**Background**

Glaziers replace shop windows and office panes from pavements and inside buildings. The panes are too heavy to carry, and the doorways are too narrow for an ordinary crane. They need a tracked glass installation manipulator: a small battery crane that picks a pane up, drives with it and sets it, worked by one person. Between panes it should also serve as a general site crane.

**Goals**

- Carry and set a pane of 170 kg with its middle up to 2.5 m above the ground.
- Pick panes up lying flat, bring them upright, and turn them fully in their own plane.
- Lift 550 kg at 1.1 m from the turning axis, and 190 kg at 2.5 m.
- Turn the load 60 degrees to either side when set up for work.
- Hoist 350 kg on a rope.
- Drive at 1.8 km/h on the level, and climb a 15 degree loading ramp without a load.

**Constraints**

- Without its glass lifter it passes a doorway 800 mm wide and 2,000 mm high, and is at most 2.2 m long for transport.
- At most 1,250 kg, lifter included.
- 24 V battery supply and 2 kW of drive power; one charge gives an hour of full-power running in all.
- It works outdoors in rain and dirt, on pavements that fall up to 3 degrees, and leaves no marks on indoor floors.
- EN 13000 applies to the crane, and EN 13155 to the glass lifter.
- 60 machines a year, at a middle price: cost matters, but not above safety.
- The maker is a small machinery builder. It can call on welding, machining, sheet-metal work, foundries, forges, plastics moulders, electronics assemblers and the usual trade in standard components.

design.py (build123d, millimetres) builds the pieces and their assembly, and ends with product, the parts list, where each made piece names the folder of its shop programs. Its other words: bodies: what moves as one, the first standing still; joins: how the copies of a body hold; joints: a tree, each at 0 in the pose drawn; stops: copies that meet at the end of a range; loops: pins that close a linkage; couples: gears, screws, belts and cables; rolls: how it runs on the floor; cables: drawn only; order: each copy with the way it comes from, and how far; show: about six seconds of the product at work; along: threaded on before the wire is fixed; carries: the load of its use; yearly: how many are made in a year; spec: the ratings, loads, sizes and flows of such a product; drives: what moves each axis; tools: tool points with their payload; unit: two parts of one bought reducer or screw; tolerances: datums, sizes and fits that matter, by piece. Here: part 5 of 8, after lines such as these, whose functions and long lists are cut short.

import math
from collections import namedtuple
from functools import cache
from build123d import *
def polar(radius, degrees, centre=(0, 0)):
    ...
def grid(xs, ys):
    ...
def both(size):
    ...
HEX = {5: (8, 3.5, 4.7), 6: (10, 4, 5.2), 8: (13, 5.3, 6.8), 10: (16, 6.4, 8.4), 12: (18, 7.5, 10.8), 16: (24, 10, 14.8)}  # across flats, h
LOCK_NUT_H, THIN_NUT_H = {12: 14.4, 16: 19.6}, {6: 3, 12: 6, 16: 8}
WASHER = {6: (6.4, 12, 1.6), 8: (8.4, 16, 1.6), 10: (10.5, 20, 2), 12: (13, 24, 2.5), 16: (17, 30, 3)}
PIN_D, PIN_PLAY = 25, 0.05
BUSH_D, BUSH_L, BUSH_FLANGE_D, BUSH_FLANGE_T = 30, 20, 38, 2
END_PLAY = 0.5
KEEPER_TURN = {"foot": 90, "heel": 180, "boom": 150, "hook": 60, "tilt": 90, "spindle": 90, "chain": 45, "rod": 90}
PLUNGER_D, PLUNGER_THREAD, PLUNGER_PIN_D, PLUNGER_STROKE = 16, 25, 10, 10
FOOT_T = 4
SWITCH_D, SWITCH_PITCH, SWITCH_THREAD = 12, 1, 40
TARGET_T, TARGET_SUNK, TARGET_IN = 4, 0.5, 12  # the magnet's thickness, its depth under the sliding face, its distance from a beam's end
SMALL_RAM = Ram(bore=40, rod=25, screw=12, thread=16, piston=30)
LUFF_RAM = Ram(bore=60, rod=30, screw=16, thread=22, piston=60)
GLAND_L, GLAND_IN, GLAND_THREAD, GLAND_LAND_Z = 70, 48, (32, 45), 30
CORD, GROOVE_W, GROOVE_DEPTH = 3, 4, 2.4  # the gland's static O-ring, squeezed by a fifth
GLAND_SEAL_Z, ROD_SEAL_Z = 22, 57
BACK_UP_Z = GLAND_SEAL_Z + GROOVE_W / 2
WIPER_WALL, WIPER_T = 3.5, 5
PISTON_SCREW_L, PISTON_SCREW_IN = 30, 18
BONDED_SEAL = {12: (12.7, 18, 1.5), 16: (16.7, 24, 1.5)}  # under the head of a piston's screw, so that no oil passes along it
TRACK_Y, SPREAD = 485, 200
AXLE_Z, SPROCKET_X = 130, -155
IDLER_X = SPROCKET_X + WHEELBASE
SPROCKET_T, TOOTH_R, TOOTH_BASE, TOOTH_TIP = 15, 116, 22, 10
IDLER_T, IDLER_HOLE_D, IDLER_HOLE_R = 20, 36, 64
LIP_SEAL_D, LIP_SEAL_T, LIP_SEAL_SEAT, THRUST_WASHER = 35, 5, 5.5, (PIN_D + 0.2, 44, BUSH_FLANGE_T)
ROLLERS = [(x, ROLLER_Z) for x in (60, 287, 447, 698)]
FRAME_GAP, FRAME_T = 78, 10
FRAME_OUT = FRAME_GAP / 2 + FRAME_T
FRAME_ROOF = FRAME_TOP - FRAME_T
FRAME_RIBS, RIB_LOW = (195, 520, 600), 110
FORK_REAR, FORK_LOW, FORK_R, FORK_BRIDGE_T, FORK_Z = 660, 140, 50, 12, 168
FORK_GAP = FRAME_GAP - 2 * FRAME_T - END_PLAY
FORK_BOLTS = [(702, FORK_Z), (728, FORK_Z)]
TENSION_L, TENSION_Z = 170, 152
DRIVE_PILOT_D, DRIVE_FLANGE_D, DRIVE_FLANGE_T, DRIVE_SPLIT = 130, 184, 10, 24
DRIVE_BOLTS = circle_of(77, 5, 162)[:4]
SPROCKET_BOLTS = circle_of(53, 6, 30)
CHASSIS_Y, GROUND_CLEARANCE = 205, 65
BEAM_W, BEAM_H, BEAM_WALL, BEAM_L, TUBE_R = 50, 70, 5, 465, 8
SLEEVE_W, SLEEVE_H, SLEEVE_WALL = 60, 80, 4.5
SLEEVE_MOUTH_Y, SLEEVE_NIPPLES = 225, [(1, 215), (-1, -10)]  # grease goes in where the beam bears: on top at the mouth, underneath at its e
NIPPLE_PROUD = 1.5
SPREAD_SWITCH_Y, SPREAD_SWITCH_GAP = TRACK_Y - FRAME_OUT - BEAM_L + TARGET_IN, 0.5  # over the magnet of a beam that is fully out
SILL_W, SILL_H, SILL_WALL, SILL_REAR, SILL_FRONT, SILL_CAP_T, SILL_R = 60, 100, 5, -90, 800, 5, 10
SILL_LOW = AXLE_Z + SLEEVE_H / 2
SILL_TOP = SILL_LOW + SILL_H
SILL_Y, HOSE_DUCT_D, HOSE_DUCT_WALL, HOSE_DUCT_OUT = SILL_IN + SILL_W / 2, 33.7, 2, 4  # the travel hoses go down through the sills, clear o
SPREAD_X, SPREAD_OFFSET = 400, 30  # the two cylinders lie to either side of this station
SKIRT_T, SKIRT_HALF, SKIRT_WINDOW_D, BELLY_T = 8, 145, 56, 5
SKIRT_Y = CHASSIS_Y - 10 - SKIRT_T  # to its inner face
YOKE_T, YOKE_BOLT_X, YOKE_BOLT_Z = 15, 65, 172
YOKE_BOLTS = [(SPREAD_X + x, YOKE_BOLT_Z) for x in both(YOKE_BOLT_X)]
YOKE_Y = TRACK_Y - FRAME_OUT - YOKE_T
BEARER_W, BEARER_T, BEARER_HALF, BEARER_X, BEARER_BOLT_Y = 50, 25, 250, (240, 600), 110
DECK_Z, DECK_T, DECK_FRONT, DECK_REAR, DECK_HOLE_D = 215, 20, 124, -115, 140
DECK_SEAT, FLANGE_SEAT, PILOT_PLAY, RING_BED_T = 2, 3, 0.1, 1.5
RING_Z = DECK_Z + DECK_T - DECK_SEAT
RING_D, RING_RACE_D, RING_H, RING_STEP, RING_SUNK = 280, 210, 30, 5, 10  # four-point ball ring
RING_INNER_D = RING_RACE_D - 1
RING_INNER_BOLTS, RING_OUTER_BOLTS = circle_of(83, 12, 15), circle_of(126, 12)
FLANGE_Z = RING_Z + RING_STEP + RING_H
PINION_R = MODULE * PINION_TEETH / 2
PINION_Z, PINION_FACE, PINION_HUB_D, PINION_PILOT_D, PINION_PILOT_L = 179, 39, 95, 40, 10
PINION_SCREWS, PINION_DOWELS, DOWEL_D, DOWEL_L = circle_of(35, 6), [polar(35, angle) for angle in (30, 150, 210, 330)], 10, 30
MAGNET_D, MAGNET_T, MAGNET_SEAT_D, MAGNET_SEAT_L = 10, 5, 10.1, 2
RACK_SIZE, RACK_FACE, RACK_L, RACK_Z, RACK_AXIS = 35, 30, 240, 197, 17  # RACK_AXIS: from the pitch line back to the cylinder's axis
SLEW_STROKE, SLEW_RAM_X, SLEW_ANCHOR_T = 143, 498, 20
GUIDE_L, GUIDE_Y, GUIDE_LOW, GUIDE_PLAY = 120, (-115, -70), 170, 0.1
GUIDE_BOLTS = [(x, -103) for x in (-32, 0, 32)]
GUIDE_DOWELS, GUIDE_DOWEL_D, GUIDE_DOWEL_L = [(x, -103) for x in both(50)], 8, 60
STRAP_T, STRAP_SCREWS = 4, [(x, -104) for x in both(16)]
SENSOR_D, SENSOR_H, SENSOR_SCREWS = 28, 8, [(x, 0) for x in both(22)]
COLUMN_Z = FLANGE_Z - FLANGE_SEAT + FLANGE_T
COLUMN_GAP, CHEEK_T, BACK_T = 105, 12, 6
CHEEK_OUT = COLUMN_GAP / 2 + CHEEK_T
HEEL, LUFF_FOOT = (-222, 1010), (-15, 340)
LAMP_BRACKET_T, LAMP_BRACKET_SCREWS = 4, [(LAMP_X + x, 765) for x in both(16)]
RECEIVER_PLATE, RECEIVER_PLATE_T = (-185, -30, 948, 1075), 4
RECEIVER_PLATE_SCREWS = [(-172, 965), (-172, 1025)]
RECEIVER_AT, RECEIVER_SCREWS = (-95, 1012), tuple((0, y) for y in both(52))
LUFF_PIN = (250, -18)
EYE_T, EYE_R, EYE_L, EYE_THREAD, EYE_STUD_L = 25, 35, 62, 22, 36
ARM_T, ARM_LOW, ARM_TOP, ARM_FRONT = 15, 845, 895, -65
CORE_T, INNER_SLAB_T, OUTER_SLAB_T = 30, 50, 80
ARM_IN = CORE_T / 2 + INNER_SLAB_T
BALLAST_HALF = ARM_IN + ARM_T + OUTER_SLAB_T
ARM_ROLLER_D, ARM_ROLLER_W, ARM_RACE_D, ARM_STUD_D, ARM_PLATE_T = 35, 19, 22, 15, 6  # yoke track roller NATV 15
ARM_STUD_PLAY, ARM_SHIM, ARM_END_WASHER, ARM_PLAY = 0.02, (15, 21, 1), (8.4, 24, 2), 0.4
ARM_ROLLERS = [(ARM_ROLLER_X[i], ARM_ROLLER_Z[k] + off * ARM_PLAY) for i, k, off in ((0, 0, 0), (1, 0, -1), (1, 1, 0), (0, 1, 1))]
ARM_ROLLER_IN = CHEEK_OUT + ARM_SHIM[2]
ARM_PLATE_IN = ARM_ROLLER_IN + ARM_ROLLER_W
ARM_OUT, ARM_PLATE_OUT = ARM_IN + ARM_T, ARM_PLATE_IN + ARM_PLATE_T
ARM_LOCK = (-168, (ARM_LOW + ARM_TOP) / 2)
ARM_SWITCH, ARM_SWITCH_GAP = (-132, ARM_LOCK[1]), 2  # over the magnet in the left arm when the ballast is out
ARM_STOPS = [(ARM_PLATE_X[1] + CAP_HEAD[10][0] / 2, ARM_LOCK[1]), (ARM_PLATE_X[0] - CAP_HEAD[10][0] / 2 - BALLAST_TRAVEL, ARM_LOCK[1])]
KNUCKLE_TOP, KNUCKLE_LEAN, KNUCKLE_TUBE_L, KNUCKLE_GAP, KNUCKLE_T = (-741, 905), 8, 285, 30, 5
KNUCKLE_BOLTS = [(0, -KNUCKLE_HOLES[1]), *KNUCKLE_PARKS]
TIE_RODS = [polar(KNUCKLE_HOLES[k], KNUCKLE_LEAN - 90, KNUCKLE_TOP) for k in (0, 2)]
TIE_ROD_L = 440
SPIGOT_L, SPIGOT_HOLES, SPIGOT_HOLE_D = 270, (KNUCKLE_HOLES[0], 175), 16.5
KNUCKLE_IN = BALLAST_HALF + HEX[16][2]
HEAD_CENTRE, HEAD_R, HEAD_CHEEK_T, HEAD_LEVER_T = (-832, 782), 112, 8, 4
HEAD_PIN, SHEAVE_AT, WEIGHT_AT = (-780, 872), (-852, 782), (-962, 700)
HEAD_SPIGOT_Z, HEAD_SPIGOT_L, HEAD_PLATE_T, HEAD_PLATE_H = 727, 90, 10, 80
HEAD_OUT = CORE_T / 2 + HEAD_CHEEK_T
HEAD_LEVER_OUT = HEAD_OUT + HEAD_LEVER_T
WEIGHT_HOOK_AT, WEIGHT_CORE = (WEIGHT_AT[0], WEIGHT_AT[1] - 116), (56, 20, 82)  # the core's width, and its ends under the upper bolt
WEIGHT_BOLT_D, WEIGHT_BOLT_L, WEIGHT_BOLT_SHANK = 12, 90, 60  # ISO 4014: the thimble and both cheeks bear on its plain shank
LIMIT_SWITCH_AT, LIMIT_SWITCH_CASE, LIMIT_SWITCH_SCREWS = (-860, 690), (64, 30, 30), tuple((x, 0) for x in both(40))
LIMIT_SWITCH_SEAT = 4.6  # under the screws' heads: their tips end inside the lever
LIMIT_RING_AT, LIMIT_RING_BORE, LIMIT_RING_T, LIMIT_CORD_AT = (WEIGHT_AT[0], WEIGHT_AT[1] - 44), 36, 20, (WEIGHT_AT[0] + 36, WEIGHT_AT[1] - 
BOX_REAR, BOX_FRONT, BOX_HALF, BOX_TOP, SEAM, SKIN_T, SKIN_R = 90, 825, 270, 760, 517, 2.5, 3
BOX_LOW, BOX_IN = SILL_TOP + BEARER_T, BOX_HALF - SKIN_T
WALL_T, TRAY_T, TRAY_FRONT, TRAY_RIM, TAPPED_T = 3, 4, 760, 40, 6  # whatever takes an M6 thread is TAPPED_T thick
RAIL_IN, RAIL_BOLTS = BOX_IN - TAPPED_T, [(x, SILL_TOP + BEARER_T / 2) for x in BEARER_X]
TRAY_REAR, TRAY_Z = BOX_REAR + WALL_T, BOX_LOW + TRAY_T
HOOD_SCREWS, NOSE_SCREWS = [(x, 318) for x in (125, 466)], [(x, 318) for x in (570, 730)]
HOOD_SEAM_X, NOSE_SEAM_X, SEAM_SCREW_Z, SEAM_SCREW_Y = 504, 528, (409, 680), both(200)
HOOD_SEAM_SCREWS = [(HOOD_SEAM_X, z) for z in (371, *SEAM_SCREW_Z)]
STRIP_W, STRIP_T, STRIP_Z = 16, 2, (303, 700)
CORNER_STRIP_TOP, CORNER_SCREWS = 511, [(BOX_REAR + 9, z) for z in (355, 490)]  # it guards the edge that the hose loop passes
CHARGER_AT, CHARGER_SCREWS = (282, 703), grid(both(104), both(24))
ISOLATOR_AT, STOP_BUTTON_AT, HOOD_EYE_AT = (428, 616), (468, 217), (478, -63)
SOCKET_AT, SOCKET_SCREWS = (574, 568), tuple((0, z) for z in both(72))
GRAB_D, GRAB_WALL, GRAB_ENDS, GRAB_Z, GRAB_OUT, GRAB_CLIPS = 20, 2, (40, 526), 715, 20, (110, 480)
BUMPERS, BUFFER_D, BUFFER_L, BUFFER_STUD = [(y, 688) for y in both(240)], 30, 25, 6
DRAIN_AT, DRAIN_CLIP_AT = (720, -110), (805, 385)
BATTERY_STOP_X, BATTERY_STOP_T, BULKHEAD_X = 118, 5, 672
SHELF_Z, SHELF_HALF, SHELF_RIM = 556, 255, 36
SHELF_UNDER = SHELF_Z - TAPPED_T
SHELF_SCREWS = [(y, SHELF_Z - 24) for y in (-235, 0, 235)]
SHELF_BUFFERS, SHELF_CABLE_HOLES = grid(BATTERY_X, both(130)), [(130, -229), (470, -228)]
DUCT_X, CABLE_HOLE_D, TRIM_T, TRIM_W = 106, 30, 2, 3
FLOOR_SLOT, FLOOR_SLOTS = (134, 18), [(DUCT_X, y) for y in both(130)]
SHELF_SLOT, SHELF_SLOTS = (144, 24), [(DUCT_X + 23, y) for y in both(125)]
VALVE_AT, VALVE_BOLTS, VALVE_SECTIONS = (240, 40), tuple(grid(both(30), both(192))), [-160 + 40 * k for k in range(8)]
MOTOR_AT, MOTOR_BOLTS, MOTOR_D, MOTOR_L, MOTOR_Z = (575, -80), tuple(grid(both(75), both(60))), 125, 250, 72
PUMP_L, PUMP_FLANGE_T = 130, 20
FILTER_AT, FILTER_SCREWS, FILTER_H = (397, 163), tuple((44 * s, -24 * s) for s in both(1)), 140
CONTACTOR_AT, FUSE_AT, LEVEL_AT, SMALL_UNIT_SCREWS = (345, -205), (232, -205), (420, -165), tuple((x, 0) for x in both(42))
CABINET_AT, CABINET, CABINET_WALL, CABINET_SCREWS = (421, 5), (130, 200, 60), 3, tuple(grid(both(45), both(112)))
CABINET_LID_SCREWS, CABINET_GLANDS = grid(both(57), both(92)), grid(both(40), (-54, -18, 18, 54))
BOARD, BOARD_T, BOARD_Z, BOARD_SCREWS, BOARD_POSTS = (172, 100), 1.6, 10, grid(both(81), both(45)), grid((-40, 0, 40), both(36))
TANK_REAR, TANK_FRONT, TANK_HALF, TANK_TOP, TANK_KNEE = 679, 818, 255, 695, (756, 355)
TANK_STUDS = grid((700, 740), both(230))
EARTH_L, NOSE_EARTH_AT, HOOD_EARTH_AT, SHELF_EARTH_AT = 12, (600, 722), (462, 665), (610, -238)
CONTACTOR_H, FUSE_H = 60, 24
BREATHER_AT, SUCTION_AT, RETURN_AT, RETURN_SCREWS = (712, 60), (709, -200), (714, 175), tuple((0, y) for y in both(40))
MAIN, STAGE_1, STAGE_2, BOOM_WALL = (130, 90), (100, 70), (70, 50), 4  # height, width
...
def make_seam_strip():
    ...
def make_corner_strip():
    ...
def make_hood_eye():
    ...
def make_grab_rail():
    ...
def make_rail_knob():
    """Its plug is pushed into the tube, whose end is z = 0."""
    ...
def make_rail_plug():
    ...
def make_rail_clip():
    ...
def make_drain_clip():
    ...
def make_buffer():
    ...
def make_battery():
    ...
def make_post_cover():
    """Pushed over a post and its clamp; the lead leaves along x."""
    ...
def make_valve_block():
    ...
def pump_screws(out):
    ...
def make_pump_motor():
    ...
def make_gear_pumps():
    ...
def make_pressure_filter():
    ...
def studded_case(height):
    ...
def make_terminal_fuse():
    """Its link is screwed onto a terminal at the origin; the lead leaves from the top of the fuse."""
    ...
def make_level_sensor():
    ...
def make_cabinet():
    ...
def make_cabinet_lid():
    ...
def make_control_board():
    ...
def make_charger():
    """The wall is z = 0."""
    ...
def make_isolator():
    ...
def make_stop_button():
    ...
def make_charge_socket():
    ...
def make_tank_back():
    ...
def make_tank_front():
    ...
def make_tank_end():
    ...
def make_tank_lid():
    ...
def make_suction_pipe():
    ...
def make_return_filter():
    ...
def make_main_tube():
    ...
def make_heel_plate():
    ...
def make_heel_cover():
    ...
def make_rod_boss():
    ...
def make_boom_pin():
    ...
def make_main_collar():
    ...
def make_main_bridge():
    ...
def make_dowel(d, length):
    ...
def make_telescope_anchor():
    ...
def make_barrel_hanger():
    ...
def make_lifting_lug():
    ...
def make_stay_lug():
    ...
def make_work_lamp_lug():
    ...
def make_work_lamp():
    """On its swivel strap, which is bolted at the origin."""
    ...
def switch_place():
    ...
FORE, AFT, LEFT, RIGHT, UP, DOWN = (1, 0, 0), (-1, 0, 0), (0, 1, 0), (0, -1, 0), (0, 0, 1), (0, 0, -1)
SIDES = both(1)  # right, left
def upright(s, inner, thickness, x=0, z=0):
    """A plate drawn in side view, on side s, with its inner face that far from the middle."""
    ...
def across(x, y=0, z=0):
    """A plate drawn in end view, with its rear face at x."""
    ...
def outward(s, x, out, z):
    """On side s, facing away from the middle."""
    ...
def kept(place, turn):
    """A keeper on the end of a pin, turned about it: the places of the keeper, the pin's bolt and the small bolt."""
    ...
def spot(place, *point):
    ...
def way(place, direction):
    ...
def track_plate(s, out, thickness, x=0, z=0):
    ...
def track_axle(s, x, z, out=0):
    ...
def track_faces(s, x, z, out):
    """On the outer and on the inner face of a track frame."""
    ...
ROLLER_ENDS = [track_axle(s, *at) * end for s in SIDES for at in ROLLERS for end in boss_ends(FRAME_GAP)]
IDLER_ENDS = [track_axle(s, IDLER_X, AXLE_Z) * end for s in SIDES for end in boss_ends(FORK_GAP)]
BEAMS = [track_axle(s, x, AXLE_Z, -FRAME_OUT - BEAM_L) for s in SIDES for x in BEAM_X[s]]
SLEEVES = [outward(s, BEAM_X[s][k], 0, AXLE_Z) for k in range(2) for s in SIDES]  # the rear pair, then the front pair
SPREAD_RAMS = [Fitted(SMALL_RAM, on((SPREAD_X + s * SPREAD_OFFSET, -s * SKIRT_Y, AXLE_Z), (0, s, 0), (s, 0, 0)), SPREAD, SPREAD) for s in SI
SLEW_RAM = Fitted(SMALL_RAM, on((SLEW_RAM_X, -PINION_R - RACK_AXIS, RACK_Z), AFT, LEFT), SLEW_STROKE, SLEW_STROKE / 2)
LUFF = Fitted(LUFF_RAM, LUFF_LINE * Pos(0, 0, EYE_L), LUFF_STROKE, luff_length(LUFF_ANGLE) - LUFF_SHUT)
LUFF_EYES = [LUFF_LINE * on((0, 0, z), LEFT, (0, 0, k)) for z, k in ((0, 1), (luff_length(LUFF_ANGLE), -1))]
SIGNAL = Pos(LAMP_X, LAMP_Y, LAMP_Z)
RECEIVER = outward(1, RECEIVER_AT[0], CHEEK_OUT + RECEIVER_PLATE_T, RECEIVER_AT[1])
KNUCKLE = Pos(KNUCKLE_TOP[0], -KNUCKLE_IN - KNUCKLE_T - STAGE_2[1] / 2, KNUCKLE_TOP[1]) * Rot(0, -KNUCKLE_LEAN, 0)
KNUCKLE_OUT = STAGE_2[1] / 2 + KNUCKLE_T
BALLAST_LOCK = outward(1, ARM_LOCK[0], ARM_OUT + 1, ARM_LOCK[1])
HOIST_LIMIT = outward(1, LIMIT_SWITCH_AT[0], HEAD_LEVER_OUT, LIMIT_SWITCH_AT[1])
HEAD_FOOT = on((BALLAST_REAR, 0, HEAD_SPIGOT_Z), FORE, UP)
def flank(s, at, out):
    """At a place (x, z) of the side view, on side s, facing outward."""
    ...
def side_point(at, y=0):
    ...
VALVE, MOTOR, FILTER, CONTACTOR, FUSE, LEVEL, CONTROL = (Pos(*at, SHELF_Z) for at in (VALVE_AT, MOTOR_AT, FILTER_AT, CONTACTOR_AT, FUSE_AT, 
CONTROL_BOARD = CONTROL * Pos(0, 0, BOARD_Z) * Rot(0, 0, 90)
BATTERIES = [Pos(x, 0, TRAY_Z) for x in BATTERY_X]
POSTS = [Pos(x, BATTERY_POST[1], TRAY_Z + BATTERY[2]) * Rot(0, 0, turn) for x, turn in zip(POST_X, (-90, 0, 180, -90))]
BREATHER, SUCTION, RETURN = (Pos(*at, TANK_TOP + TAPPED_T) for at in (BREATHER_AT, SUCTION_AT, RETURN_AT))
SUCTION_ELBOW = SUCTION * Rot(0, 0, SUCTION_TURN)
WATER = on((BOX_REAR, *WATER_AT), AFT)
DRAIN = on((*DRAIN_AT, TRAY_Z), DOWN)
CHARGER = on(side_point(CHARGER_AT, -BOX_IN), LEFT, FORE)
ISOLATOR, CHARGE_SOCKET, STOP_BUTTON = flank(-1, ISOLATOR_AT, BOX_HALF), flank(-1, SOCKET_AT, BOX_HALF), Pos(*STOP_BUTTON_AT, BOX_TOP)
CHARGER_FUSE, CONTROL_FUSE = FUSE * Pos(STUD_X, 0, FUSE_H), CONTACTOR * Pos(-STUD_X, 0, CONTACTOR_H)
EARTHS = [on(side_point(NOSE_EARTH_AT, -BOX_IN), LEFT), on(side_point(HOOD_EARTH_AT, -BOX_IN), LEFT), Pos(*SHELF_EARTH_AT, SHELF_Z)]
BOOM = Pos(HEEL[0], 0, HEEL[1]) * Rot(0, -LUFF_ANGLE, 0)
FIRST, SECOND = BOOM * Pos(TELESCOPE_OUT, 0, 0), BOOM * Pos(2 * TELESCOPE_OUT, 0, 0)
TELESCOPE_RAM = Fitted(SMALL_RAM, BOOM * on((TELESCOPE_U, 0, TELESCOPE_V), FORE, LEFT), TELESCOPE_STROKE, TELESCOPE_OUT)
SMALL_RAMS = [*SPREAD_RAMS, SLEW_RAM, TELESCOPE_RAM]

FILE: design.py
GREASED_BOSSES = [LUFF_EYES[0], LUFF_EYES[1] * Rot(0, 0, 180), BOOM * outward(1, 0, 0, 0) * Rot(0, 0, -90)]
BRIDGES = [BOOM * across(MAIN_BRIDGE_U), FIRST * across(STAGE_BRIDGE_U)]
BOOM_SENSORS = [BOOM * outward(1, u, MAIN[1] / 2, MAIN_V) for u in (ANGLE_SENSOR_U, LENGTH_SENSOR_U)]
PEGS = [BOOM * outward(-1, u, MAIN[1] / 2, PEG_V) for u in PEG_U]
WORK_LAMP = BOOM * flank(-1, WORK_LAMP_AT, MAIN[1] / 2 + LUG_T) * Rot(0, 0, 32)
WINCH_MOTOR = BOOM * on((WINCH_AT[0], MOTOR_CHEEK_OUT, WINCH_AT[1]), LEFT, FORE)
DRUM = BOOM * flank(1, WINCH_AT, DRUM_Y)
DRUM_FLANGES = [BOOM * flank(s, WINCH_AT, DRUM_L / 2 + s * DRUM_Y) for s in SIDES]
ROPE_CLAMPS = [DRUM_FLANGES[0] * Rot(0, 0, turn) * Pos(ROPE_CLAMP_R, 0, PLATE_T) for turn in ROPE_CLAMP_TURNS]
WINCH_CAP = BOOM * flank(-1, WINCH_AT, WINCH_OUT)
WINCH_SWITCH = BOOM * upright(-1, WINCH_OUT + PLATE_T, 0) * switch_place()
STAY_ANGLE = math.degrees(math.atan2(STAY_TOP[1] - STAY_LUG[1], STAY_TOP[0] - STAY_LUG[0]))


def lying(v, y=0):
    """A tube along the boom, with its middle that far above the heel pin."""
    return on((0, y, v), FORE, UP)

HOOK_AT = spot(SECOND, *side_point(HOOK_PIN))
HOOK = Pos(HOOK_AT) * Rot(0, 0, LIFTER_YAW)
LINK = HOOK * Pos(0, 0, LINK_Z)
# x is to the right, y up and z the depth, as seen from behind the lifter
LIFTER = LINK * Pos(0, 0, -LINK_L - EYE_SAG) * Rot(0, LIFTER_LEAN, 0) * Pos(LIFT_EYES[0][0], 0, -LIFT_EYES[0][1]) * on((0, 0, 0), AFT, RIGHT)
LIFTER_SIDE = LIFTER * on((0, 0, 0), AFT, UP)  # x is the depth, y up and z to the left
LIFT_BAR_AT = LIFTER * on((0, 0, TILT_PIN[0]), LEFT, UP)
BEHIND, BEFORE, ITS_RIGHT, ITS_LEFT, ITS_UP = (way(LIFTER, direction) for direction in (UP, DOWN, FORE, AFT, LEFT))
SPOKES = [LIFTER * Pos(0, k * ARM_ROOT, 0) * Rot(0, 0, angle) for k, angle in ((1, ARM_ANGLE), (1, 180 - ARM_ANGLE), (-1, 180 + ARM_ANGLE), (-1, -ARM_ANGLE))]
HALVES = [LIFTER, LIFTER * Rot(0, 0, 180)]
CUPS = [spoke * Pos(radius, 0, 0) for radius in CUP_RADII for spoke in SPOKES]
CUP_TOPS = [cup * Pos(0, 0, SOCKET_DEPTH + tube / 2) for cup, tube in zip(CUPS, [SOCKET] * 4 + [CUP_ARM] * 4)]
ALONG_SPOKE = on((0, 0, SOCKET_DEPTH), FORE, UP)
LIFTER_HUB = LIFTER * Pos(0, 0, HUB_FRONT + HUB_GAP / 2)
LIFTER_UNITS = [(LIFTER * Pos(*at, DECK_DEPTH), screws) for at, screws in PLANT]
DIALS = [LIFTER * Pos(*at, COVER_DEPTH + COVER_T) for at in LOWER_COVER_HOLES]
STRUT_WAY = (Vector(STRUT_TOP_PIN) - Vector(STRUT_FOOT_PIN)).normalized()
TILT_STRUT = LIFTER_SIDE * on((*STRUT_FOOT_PIN, 0), STRUT_WAY, (-STRUT_WAY.Y, STRUT_WAY.X, 0))
TURN_LOCK = LIFTER * Pos(*polar(INDEX_R, INDEX_LOCK), YOKE_DEPTH)

CLEVIS_PINS = {"head": [flank(1, HEAD_PIN, HEAD_OUT) * Rot(0, 0, -90)], "tip": [SECOND * flank(1, TIP_HOLE, STAGE_2[1] / 2 + PLATE_T)],
               "extension": [BOOM * outward(1, EXTENSION_HOLES[2], -EXTENSION_IN, EXTENSION_V)],
               "socket": [half * on((SOCKET_PIN_AT, -SOCKET / 2, SOCKET_DEPTH), RIGHT, FORE) for half in HALVES]}
COTTERS = [*(place * on((0, 0, -cotter_z(CLEVIS_GRIP[use])), DOWN, FORE) for use, places in CLEVIS_PINS.items() for place in places),
           *(peg * Pos(0, 0, cotter_z(PEG_GRIP)) * Rot(0, 0, 90) for peg in PEGS)]
STRUT_PINS = [LIFTER_SIDE * Pos(*at, gap / 2 + TILT_SIDE_T) for at, gap in ((STRUT_FOOT_PIN, TILT_GAP), (STRUT_TOP_PIN, LIFT_BAR))]
KEEPERS = [kept(flank(-1, LUFF_FOOT, CHEEK_OUT), KEEPER_TURN["foot"]), kept(flank(-1, HEEL, CHEEK_OUT), KEEPER_TURN["heel"]),
           kept(BOOM * flank(-1, LUFF_PIN, MAIN[1] / 2 + PLATE_T), KEEPER_TURN["boom"]),
           kept(SECOND * flank(-1, HOOK_PIN, STAGE_2[1] / 2 + PLATE_T), KEEPER_TURN["hook"]),
           kept(LIFTER_SIDE * Pos(*TILT_PIN, TILT_GAP / 2 + TILT_SIDE_T), KEEPER_TURN["tilt"]),
           kept(LIFTER * Pos(0, 0, YOKE_DEPTH + BACK_PLATE_T), KEEPER_TURN["spindle"]),
           kept(FIRST * flank(-1, MOUTH_ROLLER, STAGE_1[1] / 2 + PLATE_T), KEEPER_TURN["chain"]),
           kept(FIRST * flank(-1, (ROD_EYE_U, TELESCOPE_V), STAGE_1[1] / 2 + PLATE_T), KEEPER_TURN["rod"])]
PLUNGERS = [BALLAST_LOCK, TURN_LOCK]
# The position switches of the right track, the left track and the ballast: the face that each is screwed into, and how deep
POSITION_SWITCHES = [*((place * sleeve_wall(1, SPREAD_SWITCH_Y), SLEEVE_WALL - SPREAD_SWITCH_GAP) for place in SLEEVES[2:]),
                     (flank(1, ARM_SWITCH, ARM_PLATE_OUT), ARM_PLATE_OUT - ARM_OUT - ARM_SWITCH_GAP)]
TARGETS = [*(beam * on((0, BEAM_H / 2, TARGET_IN), (0, 1, 0)) for beam in BEAMS[1::2]), flank(1, ARM_SWITCH, ARM_OUT)]
PANEL_NUTS = [(SIGNAL, LAMP_BRACKET_T), (ISOLATOR, SKIN_T), (STOP_BUTTON, SKIN_T), *((dial, COVER_T) for dial in DIALS), (WATER, WALL_T)]

if __name__ == "__main__":
    assembly = Compound(children=[
        # Pin keepers and locks
        *[place[0] * make_pin_keeper() for place in KEEPERS],  # Pin keeper
        *[place[1] * make_hex_bolt(10, 20) for place in KEEPERS],  # Pin bolt
        *[place[2] * make_hex_bolt(6, 10) for place in KEEPERS],  # Keeper bolt
        *[place * make_plunger_body() for place in PLUNGERS],  # Plunger body
        *[place * make_plunger_pin() for place in PLUNGERS],  # Plunger pin
        outward(1, ARM_LOCK[0], ARM_PLATE_OUT, ARM_LOCK[1]) * make_thin_nut(PLUNGER_D),  # Plunger nut-1
        *[boss * GREASE_PORT * make_grease_nipple() for boss in GREASED_BOSSES],  # Grease nipple
        *[place * on((0, 0, -sheet), DOWN) * make_panel_nut() for place, sheet in PANEL_NUTS],  # Panel nut
        *[place * Pos(0, 0, -deep) * make_position_switch() for place, deep in POSITION_SWITCHES],  # Position switch
        *[place * make_thin_nut(SWITCH_D) for place, _ in POSITION_SWITCHES],  # Switch nut
        *[place * Pos(0, 0, -TARGET_SUNK - TARGET_T) * make_ring(0, MAGNET_D, TARGET_T) for place in TARGETS],  # Switch magnet
        *[place * make_spring_cotter() for place in COTTERS],  # Spring cotter
        # Cylinders of 40 mm bore
        *[ram.at * make_ram_cap() for ram in SMALL_RAMS],  # Ram cap
        *[ram.gland * make_ram_gland() for ram in SMALL_RAMS],  # Ram gland
        *[ram.gland * Pos(0, 0, GLAND_SEAL_Z) * make_o_ring(seal_bore(SMALL_RAM), CORD) for ram in SMALL_RAMS],  # Ram gland seal
        *[ram.gland * Pos(0, 0, BACK_UP_Z) * back_up_ring(SMALL_RAM) for ram in SMALL_RAMS],  # Ram back-up ring
        *[ram.gland * Pos(0, 0, ROD_SEAL_Z) * rod_seal(SMALL_RAM) for ram in SMALL_RAMS],  # Ram rod seal
        *[ram.gland * Pos(0, 0, GLAND_L - WIPER_T) * make_ring(SMALL_RAM.rod, SMALL_RAM.rod + 2 * WIPER_WALL, WIPER_T) for ram in SMALL_RAMS],  # Ram wiper
        *[ram.piston * make_ram_piston() for ram in SMALL_RAMS],  # Ram piston
        *[ram.piston * Pos(0, 0, SMALL_RAM.piston / 2) * piston_seal(SMALL_RAM) for ram in SMALL_RAMS],  # Ram piston seal
        *[ram.piston * Pos(0, 0, z) * guide_ring(SMALL_RAM) for ram in SMALL_RAMS for z in piston_rings(SMALL_RAM)[::2]],  # Ram guide ring
        *[ram.screw * make_cap_screw(SMALL_RAM.screw, PISTON_SCREW_L) for ram in SMALL_RAMS],  # Ram piston screw
        *[ram.screw * on((0, 0, 0), DOWN) * make_ring(*BONDED_SEAL[SMALL_RAM.screw]) for ram in SMALL_RAMS],  # Ram screw seal
        *[ram.ports[0] * make_hose_nipple() for ram in SMALL_RAMS[:3]],  # Hose nipple
        *[ram.ports[1] * make_port_nipple() for ram in SMALL_RAMS],  # Port nipple
        *[ram.ports[0] * make_holding_valve() for ram in (TELESCOPE_RAM, LUFF)],  # Holding valve
        # Chassis
        *[place * make_sleeve() for place in SLEEVES[:2]],  # Sleeve
        *[place * make_front_sleeve() for place in SLEEVES[2:]],  # Front sleeve
        *[place * sleeve_wall(*at, NIPPLE_PROUD) * make_grease_nipple() for place in SLEEVES for at in SLEEVE_NIPPLES],  # Grease nipple
        *[across(SILL_REAR, s * SILL_Y, SILL_LOW + SILL_H / 2) * make_sill() for s in SIDES],  # Sill
        *[Pos(DUCT_X, s * SILL_Y, SILL_LOW) * make_hose_duct() for s in SIDES],  # Hose duct
        *[across(x, s * SILL_Y, SILL_LOW + SILL_H / 2) * make_sill_cap() for s in SIDES for x in (SILL_REAR - SILL_CAP_T, SILL_FRONT)],  # Sill cap
        *[outward(s, SPREAD_X, SKIRT_Y, 0) * make_skirt() for s in SIDES],  # Skirt
        Pos(SPREAD_X, 0, GROUND_CLEARANCE) * make_belly_plate(),  # Belly plate-1
        Pos(0, 0, DECK_Z) * make_deck(),  # Deck-1
        across(SLEW_RAM_X) * make_slew_anchor(),  # Slew anchor-1
        *[Pos(x, 0, SILL_TOP) * make_bearer() for x in BEARER_X],  # Bearer
        *[ram.at * on((0, 0, -SKIRT_T), DOWN) * make_hex_bolt(12, 20) for ram in SPREAD_RAMS],  # Spread ram bolt
        *[ram.at * make_spread_barrel() for ram in SPREAD_RAMS],  # Spread barrel
        *[ram.rod * make_spread_rod() for ram in SPREAD_RAMS],  # Spread rod
        # Slew unit
        SLEW_RAM.at * make_slew_barrel(),  # Slew barrel-1
        SLEW_RAM.rod * make_slew_rod(),  # Slew rod-1
        SLEW_RAM.at * on((0, 0, -SLEW_ANCHOR_T), DOWN) * make_ring(*WASHER[12]),  # Ram washer-1
        SLEW_RAM.at * on((0, 0, -SLEW_ANCHOR_T - WASHER[12][2]), DOWN) * make_hex_bolt(12, 35),  # Slew ram bolt-1
        Pos(0, -PINION_R, RACK_Z) * make_slew_rack(),  # Slew rack-1
        on((RACK_L / 2 + 20, -PINION_R - RACK_AXIS, RACK_Z), FORE) * make_stud(12, 40),  # Rack stud-1
        Pos(0, 0, 0) * make_rack_guide(),  # Rack guide-1
        *[on((x, y, GUIDE_LOW), DOWN) * make_cap_screw(10, 60) for x, y in GUIDE_BOLTS],  # Guide screw
        *[Pos(x, y, GUIDE_LOW) * make_dowel(GUIDE_DOWEL_D, GUIDE_DOWEL_L) for x, y in GUIDE_DOWELS],  # Guide dowel
        Pos(0, 0, GUIDE_LOW - STRAP_T) * make_sensor_strap(),  # Sensor strap-1
        *[on((x, y, GUIDE_LOW - STRAP_T), DOWN) * make_cap_screw(5, 12) for x, y in STRAP_SCREWS],  # Strap screw
        Pos(0, 0, GUIDE_LOW - STRAP_T) * make_slew_sensor(),  # Slew sensor-1
        *[on((x, y, GUIDE_LOW - STRAP_T - 4), DOWN) * make_cap_screw(4, 8) for x, y in SENSOR_SCREWS],  # Sensor screw
        Pos(0, 0, RING_Z) * make_ring_inner(),  # Slewing ring inner-1
        Pos(0, 0, RING_Z) * make_ring_outer(),  # Slewing ring outer-1
        Pos(0, 0, RING_Z - RING_BED_T) * ring_bed(DECK_HOLE_D, RING_INNER_D, RING_INNER_BOLTS),  # Inner ring bed-1
        Pos(0, 0, FLANGE_Z) * ring_bed(RING_RACE_D, RING_D, RING_OUTER_BOLTS),  # Outer ring bed-1
        *[Pos(x, y, RING_Z + RING_H - RING_SUNK) * make_cap_screw(10, 35) for x, y in RING_INNER_BOLTS],  # Ring screw
        # Track frames, right then left
        *[track_plate(s, FRAME_GAP / 2, FRAME_T) * make_frame_outer_plate() for s in SIDES],  # Frame outer plate
        *[track_plate(s, -FRAME_OUT, FRAME_T) * make_frame_inner_plate() for s in SIDES],  # Frame inner plate
        *[Pos(0, s * TRACK_Y, FRAME_ROOF) * make_frame_roof() for s in SIDES],  # Frame roof
        *[across(x, s * TRACK_Y) * make_frame_rib() for s in SIDES for x in FRAME_RIBS],  # Frame rib
        *[track_axle(s, *at) * make_frame_spacer() for s in SIDES for at in YOKE_BOLTS],  # Frame spacer
        *[place * make_spread_beam() for place in BEAMS],  # Spread beam
        *[outward(s, SPREAD_X, YOKE_Y, 0) * make_spread_yoke() for s in SIDES],  # Spread yoke
        *[outward(s, SPREAD_X + s * SPREAD_OFFSET, YOKE_Y + YOKE_T, AXLE_Z) * make_hex_bolt(12, 35) for s in SIDES],  # Spread rod bolt
        *[track_axle(s, *at, FRAME_OUT) * make_hex_bolt(12, 110) for s in SIDES for at in YOKE_BOLTS],  # Yoke bolt

        *[track_axle(s, *at) * make_track_roller() for s in SIDES for at in ROLLERS],  # Track roller
        *[end * Pos(0, 0, -LIP_SEAL_SEAT - BUSH_L) * make_ring(PIN_D, BUSH_D, BUSH_L) for end in ROLLER_ENDS],  # Roller bush
        *[end * Pos(0, 0, -LIP_SEAL_SEAT) * make_lip_seal() for end in ROLLER_ENDS + IDLER_ENDS],  # Axle seal
        *[end * make_ring(*THRUST_WASHER) for end in ROLLER_ENDS + IDLER_ENDS],  # Axle washer
        *[track_axle(s, *at) * make_roller_axle() for s in SIDES for at in ROLLERS],  # Roller axle
        *[face * make_hex_bolt(12, 25) for s in SIDES for at in ROLLERS for face in track_faces(s, *at, FRAME_OUT)],  # Roller bolt
        *[track_plate(s, out, FRAME_T) * make_idler_fork() for s in SIDES for out in (FORK_GAP / 2, -FORK_GAP / 2 - FRAME_T)],  # Idler fork
        *[across(FORK_REAR, s * TRACK_Y) * make_fork_bridge() for s in SIDES],  # Fork bridge
        *[face * make_hex_bolt(10, 20) for s in SIDES for at in FORK_BOLTS for face in track_faces(s, *at, FRAME_OUT)],  # Fork bolt
        *[across(FORK_REAR, s * TRACK_Y, TENSION_Z) * make_stud(16, TENSION_L) for s in SIDES],  # Tension rod
        *[across(x, s * TRACK_Y, TENSION_Z) * make_nut(16) for s in SIDES for x in (FRAME_RIBS[1] - HEX[16][2], FRAME_RIBS[1] + FRAME_T)],  # Tension nut
        *[track_axle(s, IDLER_X, AXLE_Z, -IDLER_T / 2) * make_idler_wheel() for s in SIDES],  # Idler wheel
        *[track_axle(s, IDLER_X, AXLE_Z) * make_idler_hub() for s in SIDES],  # Idler hub
        *[end * Pos(0, 0, -LIP_SEAL_SEAT - BUSH_L) * make_ring(PIN_D, BUSH_D, BUSH_L) for end in IDLER_ENDS],  # Idler bush
        *[track_axle(s, IDLER_X, AXLE_Z) * make_idler_axle() for s in SIDES],  # Idler axle
        *[face * make_hex_bolt(12, 25) for s in SIDES for face in track_faces(s, IDLER_X, AXLE_Z, FORK_GAP / 2 + FRAME_T)],  # Idler bolt
        *[track_axle(s, SPROCKET_X, AXLE_Z) * make_travel_motor() for s in SIDES],  # Travel motor
        *[track_axle(s, SPROCKET_X, AXLE_Z) * make_travel_hub() for s in SIDES],  # Travel hub
        *[track_axle(s, SPROCKET_X, AXLE_Z) * make_travel_rotor() for s in SIDES],  # Travel rotor
        *[track_axle(s, SPROCKET_X + x, AXLE_Z + z, FRAME_OUT + DRIVE_FLANGE_T) * make_hex_bolt(10, 20) for s in SIDES for x, z in DRIVE_BOLTS],  # Drive bolt
        *[track_axle(s, SPROCKET_X, AXLE_Z, -SPROCKET_T / 2) * make_sprocket() for s in SIDES],  # Sprocket
        *[track_faces(s, SPROCKET_X + x, AXLE_Z + z, SPROCKET_T / 2)[1] * make_cap_screw(10, 30) for s in SIDES for x, z in SPROCKET_BOLTS],  # Sprocket screw
        *[on((SPROCKET_X, s * TRACK_Y, AXLE_Z), RIGHT, FORE) * make_rubber_track() for s in SIDES],  # Rubber track
        # Column
        Pos(0, 0, FLANGE_Z - FLANGE_SEAT) * make_column_flange(),  # Column flange-1
        *[upright(s, COLUMN_GAP / 2, CHEEK_T) * make_column_cheek() for s in SIDES],  # Column cheek
        upright(-1, 0, 0) * make_column_back(),  # Column back-1
        *[Pos(x, y, COLUMN_Z) * make_hex_bolt(10, 35) for x, y in RING_OUTER_BOLTS],  # Column bolt
        Pos(0, 0, PINION_Z) * make_slew_pinion(),  # Slew pinion-1
        *[Pos(x, y, COLUMN_Z) * make_cap_screw(12, 35) for x, y in PINION_SCREWS],  # Pinion screw
        *[on((x, y, COLUMN_Z), DOWN) * make_dowel(DOWEL_D, DOWEL_L) for x, y in PINION_DOWELS],  # Pinion dowel
        Pos(0, 0, PINION_Z + MAGNET_SEAT_L - MAGNET_T) * make_ring(0, MAGNET_D, MAGNET_T),  # Slew magnet-1
        *[flank(1, at, CHEEK_OUT + END_PLAY) * make_column_pin() for at in (LUFF_FOOT, HEEL)],  # Column pin
        SIGNAL * make_lamp_bracket(),  # Lamp bracket-1
        *[flank(-1, at, CHEEK_OUT + LAMP_BRACKET_T) * make_button_screw(6, 12) for at in LAMP_BRACKET_SCREWS],  # Bracket screw
        SIGNAL * make_signal_base(),  # Signal base-1
        SIGNAL * make_signal_red_tier(),  # Signal red tier-1
        SIGNAL * make_signal_clear_tiers(),  # Signal clear tiers-1
        upright(1, CHEEK_OUT, RECEIVER_PLATE_T) * make_receiver_plate(),  # Receiver plate-1
        *[flank(1, at, CHEEK_OUT + RECEIVER_PLATE_T) * make_button_screw(6, 12) for at in RECEIVER_PLATE_SCREWS],  # Bracket screw
        RECEIVER * make_radio_receiver(),  # Radio receiver-1
        *[RECEIVER * Pos(x, y, FOOT_T) * make_cap_screw(4, 8) for x, y in RECEIVER_SCREWS],  # Receiver screw
        # Luff cylinder
        LUFF_EYES[0] * Pos(0, 0, -EYE_T / 2) * make_cap_eye(),  # Cap eye-1
        LUFF_EYES[1] * Pos(0, 0, -EYE_T / 2) * make_luff_eye(),  # Luff eye-1
        LUFF_EYES[1] * on((EYE_L + EYE_STUD_L / 2, 0, 0), FORE) * make_stud(16, EYE_STUD_L),  # Luff stud-1
        LUFF.ports[1] * make_port_elbow(),  # Port elbow-1
        GREASED_BOSSES[0] * make_column_boss(),  # Column boss-1
        GREASED_BOSSES[1] * make_rod_boss(),  # Rod boss-1
        *[eye * end * make_bush() for eye, gap in zip(LUFF_EYES, (COLUMN_GAP, MAIN[1])) for end in boss_ends(gap)],  # Luff bush
        LUFF.at * make_luff_cap(),  # Luff cap-1
        LUFF.at * make_luff_barrel(),  # Luff barrel-1
        LUFF.gland * make_luff_gland(),  # Luff gland-1
        LUFF.gland * Pos(0, 0, GLAND_SEAL_Z) * make_o_ring(seal_bore(LUFF_RAM), CORD),  # Luff gland seal-1
        LUFF.gland * Pos(0, 0, BACK_UP_Z) * back_up_ring(LUFF_RAM),  # Luff back-up ring-1
        LUFF.gland * Pos(0, 0, ROD_SEAL_Z) * rod_seal(LUFF_RAM),  # Luff rod seal-1
        LUFF.gland * Pos(0, 0, GLAND_L - WIPER_T) * make_ring(LUFF_RAM.rod, LUFF_RAM.rod + 2 * WIPER_WALL, WIPER_T),  # Luff wiper-1
        LUFF.piston * make_luff_piston(),  # Luff piston-1
        LUFF.piston * Pos(0, 0, LUFF_RAM.piston / 2) * piston_seal(LUFF_RAM),  # Luff piston seal-1
        *[LUFF.piston * Pos(0, 0, z) * guide_ring(LUFF_RAM) for z in piston_rings(LUFF_RAM)[::2]],  # Luff guide ring
        LUFF.screw * make_cap_screw(LUFF_RAM.screw, PISTON_SCREW_L),  # Luff piston screw-1
        LUFF.screw * on((0, 0, 0), DOWN) * make_ring(*BONDED_SEAL[LUFF_RAM.screw]),  # Luff screw seal-1
        LUFF.rod * make_luff_rod(),  # Luff rod-1
        # Ballast
        *[flank(-s, at, -COLUMN_GAP / 2) * make_arm_stud() for s in SIDES for at in ARM_ROLLERS],  # Arm stud
        *[flank(s, at, CHEEK_OUT) * make_ring(*ARM_SHIM) for s in SIDES for at in ARM_ROLLERS],  # Arm washer
        *[flank(s, at, ARM_ROLLER_IN) * make_arm_roller_race() for s in SIDES for at in ARM_ROLLERS],  # Arm roller race
        *[flank(s, at, ARM_ROLLER_IN) * make_arm_roller() for s in SIDES for at in ARM_ROLLERS],  # Arm roller
        *[upright(s, ARM_PLATE_IN, ARM_PLATE_T) * make_arm_guide_plate() for s in SIDES],  # Arm guide plate
        *[flank(s, ARM_ROLLERS[3], ARM_PLATE_IN) * make_ring(ARM_STUD_D, 36, ARM_PLATE_T) for s in SIDES],  # Arm guide washer
        *[flank(s, at, ARM_PLATE_OUT) * make_ring(*ARM_END_WASHER) for s in SIDES for at in ARM_ROLLERS],  # Arm stud washer
        *[flank(s, at, ARM_PLATE_OUT + ARM_END_WASHER[2]) * make_hex_bolt(8, 16) for s in SIDES for at in ARM_ROLLERS],  # Arm guide bolt
        upright(-1, -CORE_T / 2, CORE_T) * make_ballast_core(),  # Ballast core-1
        *[upright(s, CORE_T / 2, INNER_SLAB_T) * make_inner_slab() for s in SIDES],  # Inner slab
        *[upright(s, ARM_IN, ARM_T) * make_ballast_arm() for s in SIDES],  # Ballast arm
        *[upright(s, ARM_OUT, OUTER_SLAB_T) * make_outer_slab() for s in SIDES],  # Outer slab
        *[flank(s, at, ARM_OUT) * make_cap_screw(10, 12) for s in SIDES for at in ARM_STOPS],  # Arm stop screw
        *[flank(1, at, BALLAST_HALF + LOCK_NUT_H[16] + 3) * make_stud(16, TIE_ROD_L) for at in TIE_RODS],  # Tie rod
        *[flank(-1, at, BALLAST_HALF) * make_nut(16) for at in TIE_RODS],  # Tie nut
        *[flank(s, at, out) * make_lock_nut(16) for s, out in ((1, BALLAST_HALF), (-1, KNUCKLE_IN + 2 * KNUCKLE_OUT)) for at in TIE_RODS],  # Tie lock nut
        KNUCKLE * on((0, 0, 0), DOWN, FORE) * make_knuckle_socket(),  # Knuckle socket-1
        KNUCKLE * on((0, 0, (16 - SPIGOT_HOLE_D) / 2), DOWN, FORE) * make_knuckle_spigot(),  # Knuckle spigot-1
        KNUCKLE * on((0, 0, 0), DOWN, FORE) * make_knuckle_arm(),  # Knuckle arm-1
        *[KNUCKLE * upright(s, STAGE_2[1] / 2, KNUCKLE_T) * make_knuckle_cheek() for s in SIDES],  # Knuckle cheek
        *[KNUCKLE * outward(1, x, KNUCKLE_OUT, z) * make_hex_bolt(16, 80) for x, z in KNUCKLE_BOLTS],  # Knuckle bolt
        *[KNUCKLE * outward(-1, x, KNUCKLE_OUT, z) * make_lock_nut(16) for x, z in KNUCKLE_BOLTS],  # Knuckle nut
        *[upright(s, CORE_T / 2, HEAD_CHEEK_T) * make_head_cheek() for s in SIDES],  # Head cheek
        *[upright(s, HEAD_OUT, HEAD_LEVER_T) * make_head_lever() for s in SIDES],  # Head lever
        flank(1, SHEAVE_AT, 0) * make_head_sheave(),  # Head sheave-1
        *[flank(1, at, -CORE_T / 2) * make_sheave_sleeve() for at in (SHEAVE_AT, WEIGHT_HOOK_AT)],  # Sheave sleeve
        *[upright(s, CORE_T / 2, HEAD_CHEEK_T) * make_hook_weight() for s in SIDES],  # Hook weight
        upright(-1, -CORE_T / 2, CORE_T) * make_weight_core(),  # Weight core-1
        flank(-1, WEIGHT_HOOK_AT, HEAD_OUT) * make_hex_bolt(16, 70),  # Hook bolt-1
        upright(1, HEAD_LEVER_OUT, LIMIT_RING_T) * make_limit_ring(),  # Limit ring-1
        HOIST_LIMIT * make_hoist_limit_switch(),  # Hoist limit switch-1
        *[HOIST_LIMIT * Pos(x, y, LIMIT_SWITCH_SEAT) * make_cap_screw(4, 8) for x, y in LIMIT_SWITCH_SCREWS],  # Limit switch screw
        HEAD_FOOT * make_head_plate(),  # Head plate-1
        HEAD_FOOT * Pos(0, 0, HEAD_PLATE_T) * make_head_spigot(),  # Head spigot-1
        CLEVIS_PINS["head"][0] * clevis_pin("head"),  # Head pin-1
        flank(-1, SHEAVE_AT, HEAD_LEVER_OUT) * make_hex_bolt(16, 80),  # Head bolt-1
        flank(1, SHEAVE_AT, HEAD_LEVER_OUT) * make_lock_nut(16),  # Head nut-1
        flank(1, WEIGHT_HOOK_AT, HEAD_OUT) * make_lock_nut(16),  # Head nut-2
        flank(-1, WEIGHT_AT, HEAD_LEVER_OUT) * make_hex_bolt(WEIGHT_BOLT_D, WEIGHT_BOLT_L),  # Weight bolt-1
        flank(1, WEIGHT_AT, HEAD_LEVER_OUT + LIMIT_RING_T) * make_lock_nut(WEIGHT_BOLT_D),  # Weight nut-1
        # Power box
        Pos(0, 0, BOX_LOW) * make_box_floor(),  # Box floor-1
        upright(-1, RAIL_IN, TAPPED_T) * make_floor_rim(),  # Floor rim-1
        upright(1, RAIL_IN, TAPPED_T) * make_side_rail(),  # Side rail-1
        *[flank(1, at, BOX_IN) * make_hex_bolt(8, 16) for at in RAIL_BOLTS],  # Side rail bolt
        across(BOX_REAR) * make_box_rear_wall(),  # Box rear wall-1
        across(BULKHEAD_X) * make_bulkhead(),  # Bulkhead-1
        across(BATTERY_STOP_X - BATTERY_STOP_T, 0, TRAY_Z) * make_battery_stop(),  # Battery stop-1
        *[Pos(x, y, BOX_LOW) * make_stud(8, 32) for x, y in grid(BEARER_X, both(BEARER_BOLT_Y))],  # Floor stud
        *[on((x, y, SILL_TOP), DOWN) * make_nut(8) for x, y in grid(BEARER_X, both(BEARER_BOLT_Y))],  # Floor nut
        across(BOX_REAR) * make_wall_trim(),  # Wall trim-1
        *[Pos(*at, BOX_LOW) * make_floor_trim() for at in FLOOR_SLOTS],  # Floor trim
        *[Pos(*at, SHELF_UNDER) * make_shelf_trim() for at in SHELF_SLOTS],  # Shelf trim
        *[Pos(*at, SHELF_UNDER) * make_shelf_grommet() for at in SHELF_CABLE_HOLES],  # Shelf grommet
        *[place * make_battery() for place in BATTERIES],  # Battery
        *[place * make_post_cover() for place in POSTS],  # Post cover
        WATER * panel_device(30, 18),  # Water coupling-1
        Pos(0, 0, SHELF_Z) * make_shelf(),  # Shelf-1
        *[on((x, y, z), out) * make_button_screw(6, 10) for x, out in ((BOX_REAR, AFT), (BULKHEAD_X + WALL_T, FORE)) for y, z in SHELF_SCREWS],  # Shelf screw
        *[on((x, y, SHELF_UNDER), DOWN) * make_buffer() for x, y in SHELF_BUFFERS],  # Buffer
        VALVE * make_valve_block(),  # Valve block-1
        MOTOR * make_pump_motor(),  # Pump motor-1
        MOTOR * make_gear_pumps(),  # Gear pumps-1
        *[MOTOR * place * make_cap_screw(8, 30) for place in pump_screws(PUMP_FLANGE_T)],  # Pump screw
        *[place * Pos(x, y, FOOT_T) * make_hex_bolt(8, 20) for place, bolts in ((VALVE, VALVE_BOLTS), (MOTOR, MOTOR_BOLTS)) for x, y in bolts],  # Shelf bolt
        *[place * on((x, y, -TAPPED_T), DOWN) * make_nut(8) for place, bolts in ((VALVE, VALVE_BOLTS), (MOTOR, MOTOR_BOLTS)) for x, y in bolts],  # Shelf nut
        FILTER * make_pressure_filter(),  # Pressure filter-1
        *[FILTER * Pos(x, y, FOOT_T) * make_cap_screw(6, 10) for x, y in FILTER_SCREWS],  # Filter screw
        CONTACTOR * studded_case(CONTACTOR_H),  # Contactor-1
        FUSE * studded_case(FUSE_H),  # Main fuse-1
        CHARGER_FUSE * make_terminal_fuse(),  # Charger fuse-1
        CONTROL_FUSE * make_terminal_fuse(),  # Control fuse-1
        *[place * Pos(0, 0, EARTH_L) * make_stud(6, EARTH_L) for place in EARTHS],  # Earth stud
        *[place * make_ring(*WASHER[6]) for place in EARTHS],  # Earth washer
        *[place * Pos(0, 0, WASHER[6][2]) * make_nut(6) for place in EARTHS],  # Earth nut
        LEVEL * make_level_sensor(),  # Level sensor-1
        CONTROL * make_cabinet(),  # Cabinet-1
        *[place * Pos(x, y, FOOT_T) * make_cap_screw(5, 10) for place in (CONTACTOR, FUSE, LEVEL) for x, y in SMALL_UNIT_SCREWS],  # Unit screw
        *[CONTROL * Pos(x, y, FOOT_T) * make_cap_screw(5, 10) for x, y in CABINET_SCREWS],  # Unit screw
        CONTROL_BOARD * make_control_board(),  # Control board-1
        *[CONTROL_BOARD * Pos(x, y, BOARD_T) * make_cap_screw(3, 8) for x, y in BOARD_SCREWS],  # Board screw
        CONTROL * Pos(0, 0, CABINET[2]) * make_cabinet_lid(),  # Cabinet lid-1
        *[CONTROL * Pos(x, y, CABINET[2] + CABINET_WALL) * make_cap_screw(4, 12) for x, y in CABINET_LID_SCREWS],  # Cabinet lid screw
        # Oil tank
        upright(-1, 0, 0) * make_tank_back(),  # Tank back-1
        across(TANK_FRONT - WALL_T) * make_tank_front(),  # Tank front-1
        *[upright(s, TANK_HALF, WALL_T) * make_tank_end() for s in SIDES],  # Tank end
        Pos(0, 0, TANK_TOP) * make_tank_lid(),  # Tank lid-1
        *[Pos(x, y, TRAY_Z) * make_stud(8, 16) for x, y in TANK_STUDS],  # Tank stud
        *[on((x, y, BOX_LOW), DOWN) * make_nut(8) for x, y in TANK_STUDS],  # Floor nut
        DRAIN * make_hose_nipple(),  # Drain nipple-1
        BREATHER * panel_device(46, 30),  # Breather-1
        SUCTION_ELBOW * make_suction_pipe(),  # Suction pipe-1
        RETURN * make_return_filter(),  # Return filter-1
        *[RETURN * Pos(x, y, FOOT_T) * make_cap_screw(6, 10) for x, y in RETURN_SCREWS],  # Filter screw
        # Covers
        upright(-1, 0, 0) * make_nose_skin(),  # Nose skin-1
        upright(-1, BOX_IN, SKIN_T) * make_nose_right_side(),  # Nose right side-1
        upright(1, BOX_IN, SKIN_T) * make_nose_left_side(),  # Nose left side-1
        across(0) * make_seam_hoop(),  # Seam hoop-1
        *[upright(s, BOX_HALF, STRIP_T) * make_seam_strip() for s in SIDES],  # Seam strip
        *[flank(s, (NOSE_SEAM_X, z), BOX_HALF + STRIP_T) * make_button_screw(6, 10) for s in SIDES for z in SEAM_SCREW_Z],  # Strip screw
        *[Pos(x, y, BOX_TOP) * make_button_screw(6, 8) for x in (NOSE_SEAM_X, HOOD_SEAM_X) for y in SEAM_SCREW_Y],  # Top screw
        *[flank(s, at, BOX_HALF) * make_button_screw(6, 8) for s in SIDES for at in (*NOSE_SCREWS, *HOOD_SCREWS, *HOOD_SEAM_SCREWS)],  # Side screw
        *[across(BOX_FRONT, y, z) * make_buffer() for y, z in BUMPERS],  # Buffer
        *[on((BOX_FRONT - SKIN_T, y, z), AFT) * make_thin_nut(6) for y, z in BUMPERS],  # Buffer nut
        CHARGE_SOCKET * make_charge_socket(),  # Charge socket-1
        *[CHARGE_SOCKET * Pos(x, y, FOOT_T) * make_cap_screw(5, 12) for x, y in SOCKET_SCREWS],  # Socket screw
        *[on(side_point(at, -BOX_IN), LEFT) * make_nut(5) for at in (*about(SOCKET_AT, SOCKET_SCREWS), DRAIN_CLIP_AT)],  # Nose nut
        flank(-1, DRAIN_CLIP_AT, BOX_HALF) * Rot(0, 0, 90) * make_drain_clip(),  # Drain clip-1
        across(0) * make_hood(),  # Hood-1
        across(*HOOD_EYE_AT, BOX_TOP) * make_hood_eye(),  # Hood eye-1
        upright(-1, BOX_HALF, STRIP_T) * make_corner_strip(),  # Corner strip-1
        *[flank(-1, at, BOX_HALF + STRIP_T) * make_button_screw(5, 10) for at in CORNER_SCREWS],  # Corner screw
        *[on(side_point(at, -BOX_IN), LEFT, UP) * make_nut(5) for at in CORNER_SCREWS],  # Corner nut
        CHARGER * make_charger(),  # Charger-1
        *[flank(-1, at, BOX_HALF) * make_button_screw(5, 10) for at in about(CHARGER_AT, CHARGER_SCREWS)],  # Charger screw
        ISOLATOR * make_isolator(),  # Isolator-1
        STOP_BUTTON * make_stop_button(),  # Emergency stop button-1
        *[flank(-1, (x, GRAB_Z), BOX_HALF) * make_rail_clip() for x in GRAB_CLIPS],  # Rail clip
        *[on((x, -BOX_IN, GRAB_Z), LEFT) * make_button_screw(6, 8) for x in GRAB_CLIPS],  # Rail clip screw
        across(0, -BOX_HALF - GRAB_OUT, GRAB_Z) * make_grab_rail(),  # Grab rail-1

        on((GRAB_ENDS[0], -BOX_HALF - GRAB_OUT, GRAB_Z), AFT) * make_rail_knob(),  # Rail knob-1
        on((GRAB_ENDS[1], -BOX_HALF - GRAB_OUT, GRAB_Z), FORE) * make_rail_plug(),  # Rail plug-1
        # Main boom
        BOOM * lying(MAIN_V) * make_main_tube(),  # Main tube-1
        *[BOOM * upright(s, MAIN[1] / 2, PLATE_T) * make_heel_plate() for s in SIDES],  # Heel plate
        BOOM * Pos(MAIN_ENDS[0], 0, MAIN_V) * Rot(0, HEEL_MITRE, 0) * on((0, 0, 0), AFT, UP) * make_heel_cover(),  # Heel cover-1
        *[BOOM * flank(s, at, MAIN[1] / 2 + out) * make_grease_nipple() for s in SIDES for at, out in ((HEEL_NIPPLE, PLATE_T), (BOOM_NIPPLE, 0))],  # Grease nipple
        GREASED_BOSSES[2] * make_column_boss(),  # Column boss-2
        *[BOOM * outward(1, 0, 0, 0) * end * make_bush() for end in boss_ends(COLUMN_GAP)],  # Heel bush
        BOOM * flank(1, LUFF_PIN, MAIN[1] / 2 + PLATE_T + END_PLAY) * make_boom_pin(),  # Boom pin-1
        *[BOOM * upright(s, MAIN[1] / 2, PLATE_T) * make_main_collar() for s in SIDES],  # Main collar
        BRIDGES[0] * make_main_bridge(),  # Main bridge-1
        BOOM * across(TELESCOPE_U - TELESCOPE_ANCHOR_T) * make_telescope_anchor(),  # Telescope anchor-1
        BOOM * across(HANGER_U) * make_barrel_hanger(),  # Barrel hanger-1
        BOOM * upright(-1, -HANGER_T / 2, HANGER_T, LIFTING_LUG_U, MAIN_TOP) * make_lifting_lug(),  # Lifting lug-1
        BOOM * upright(-1, MAIN[1] / 2, LUG_T) * make_stay_lug(),  # Stay lug-1
        BOOM * upright(-1, MAIN[1] / 2, LUG_T) * make_work_lamp_lug(),  # Work lamp lug-1
        WORK_LAMP * make_work_lamp(),  # Work lamp-1
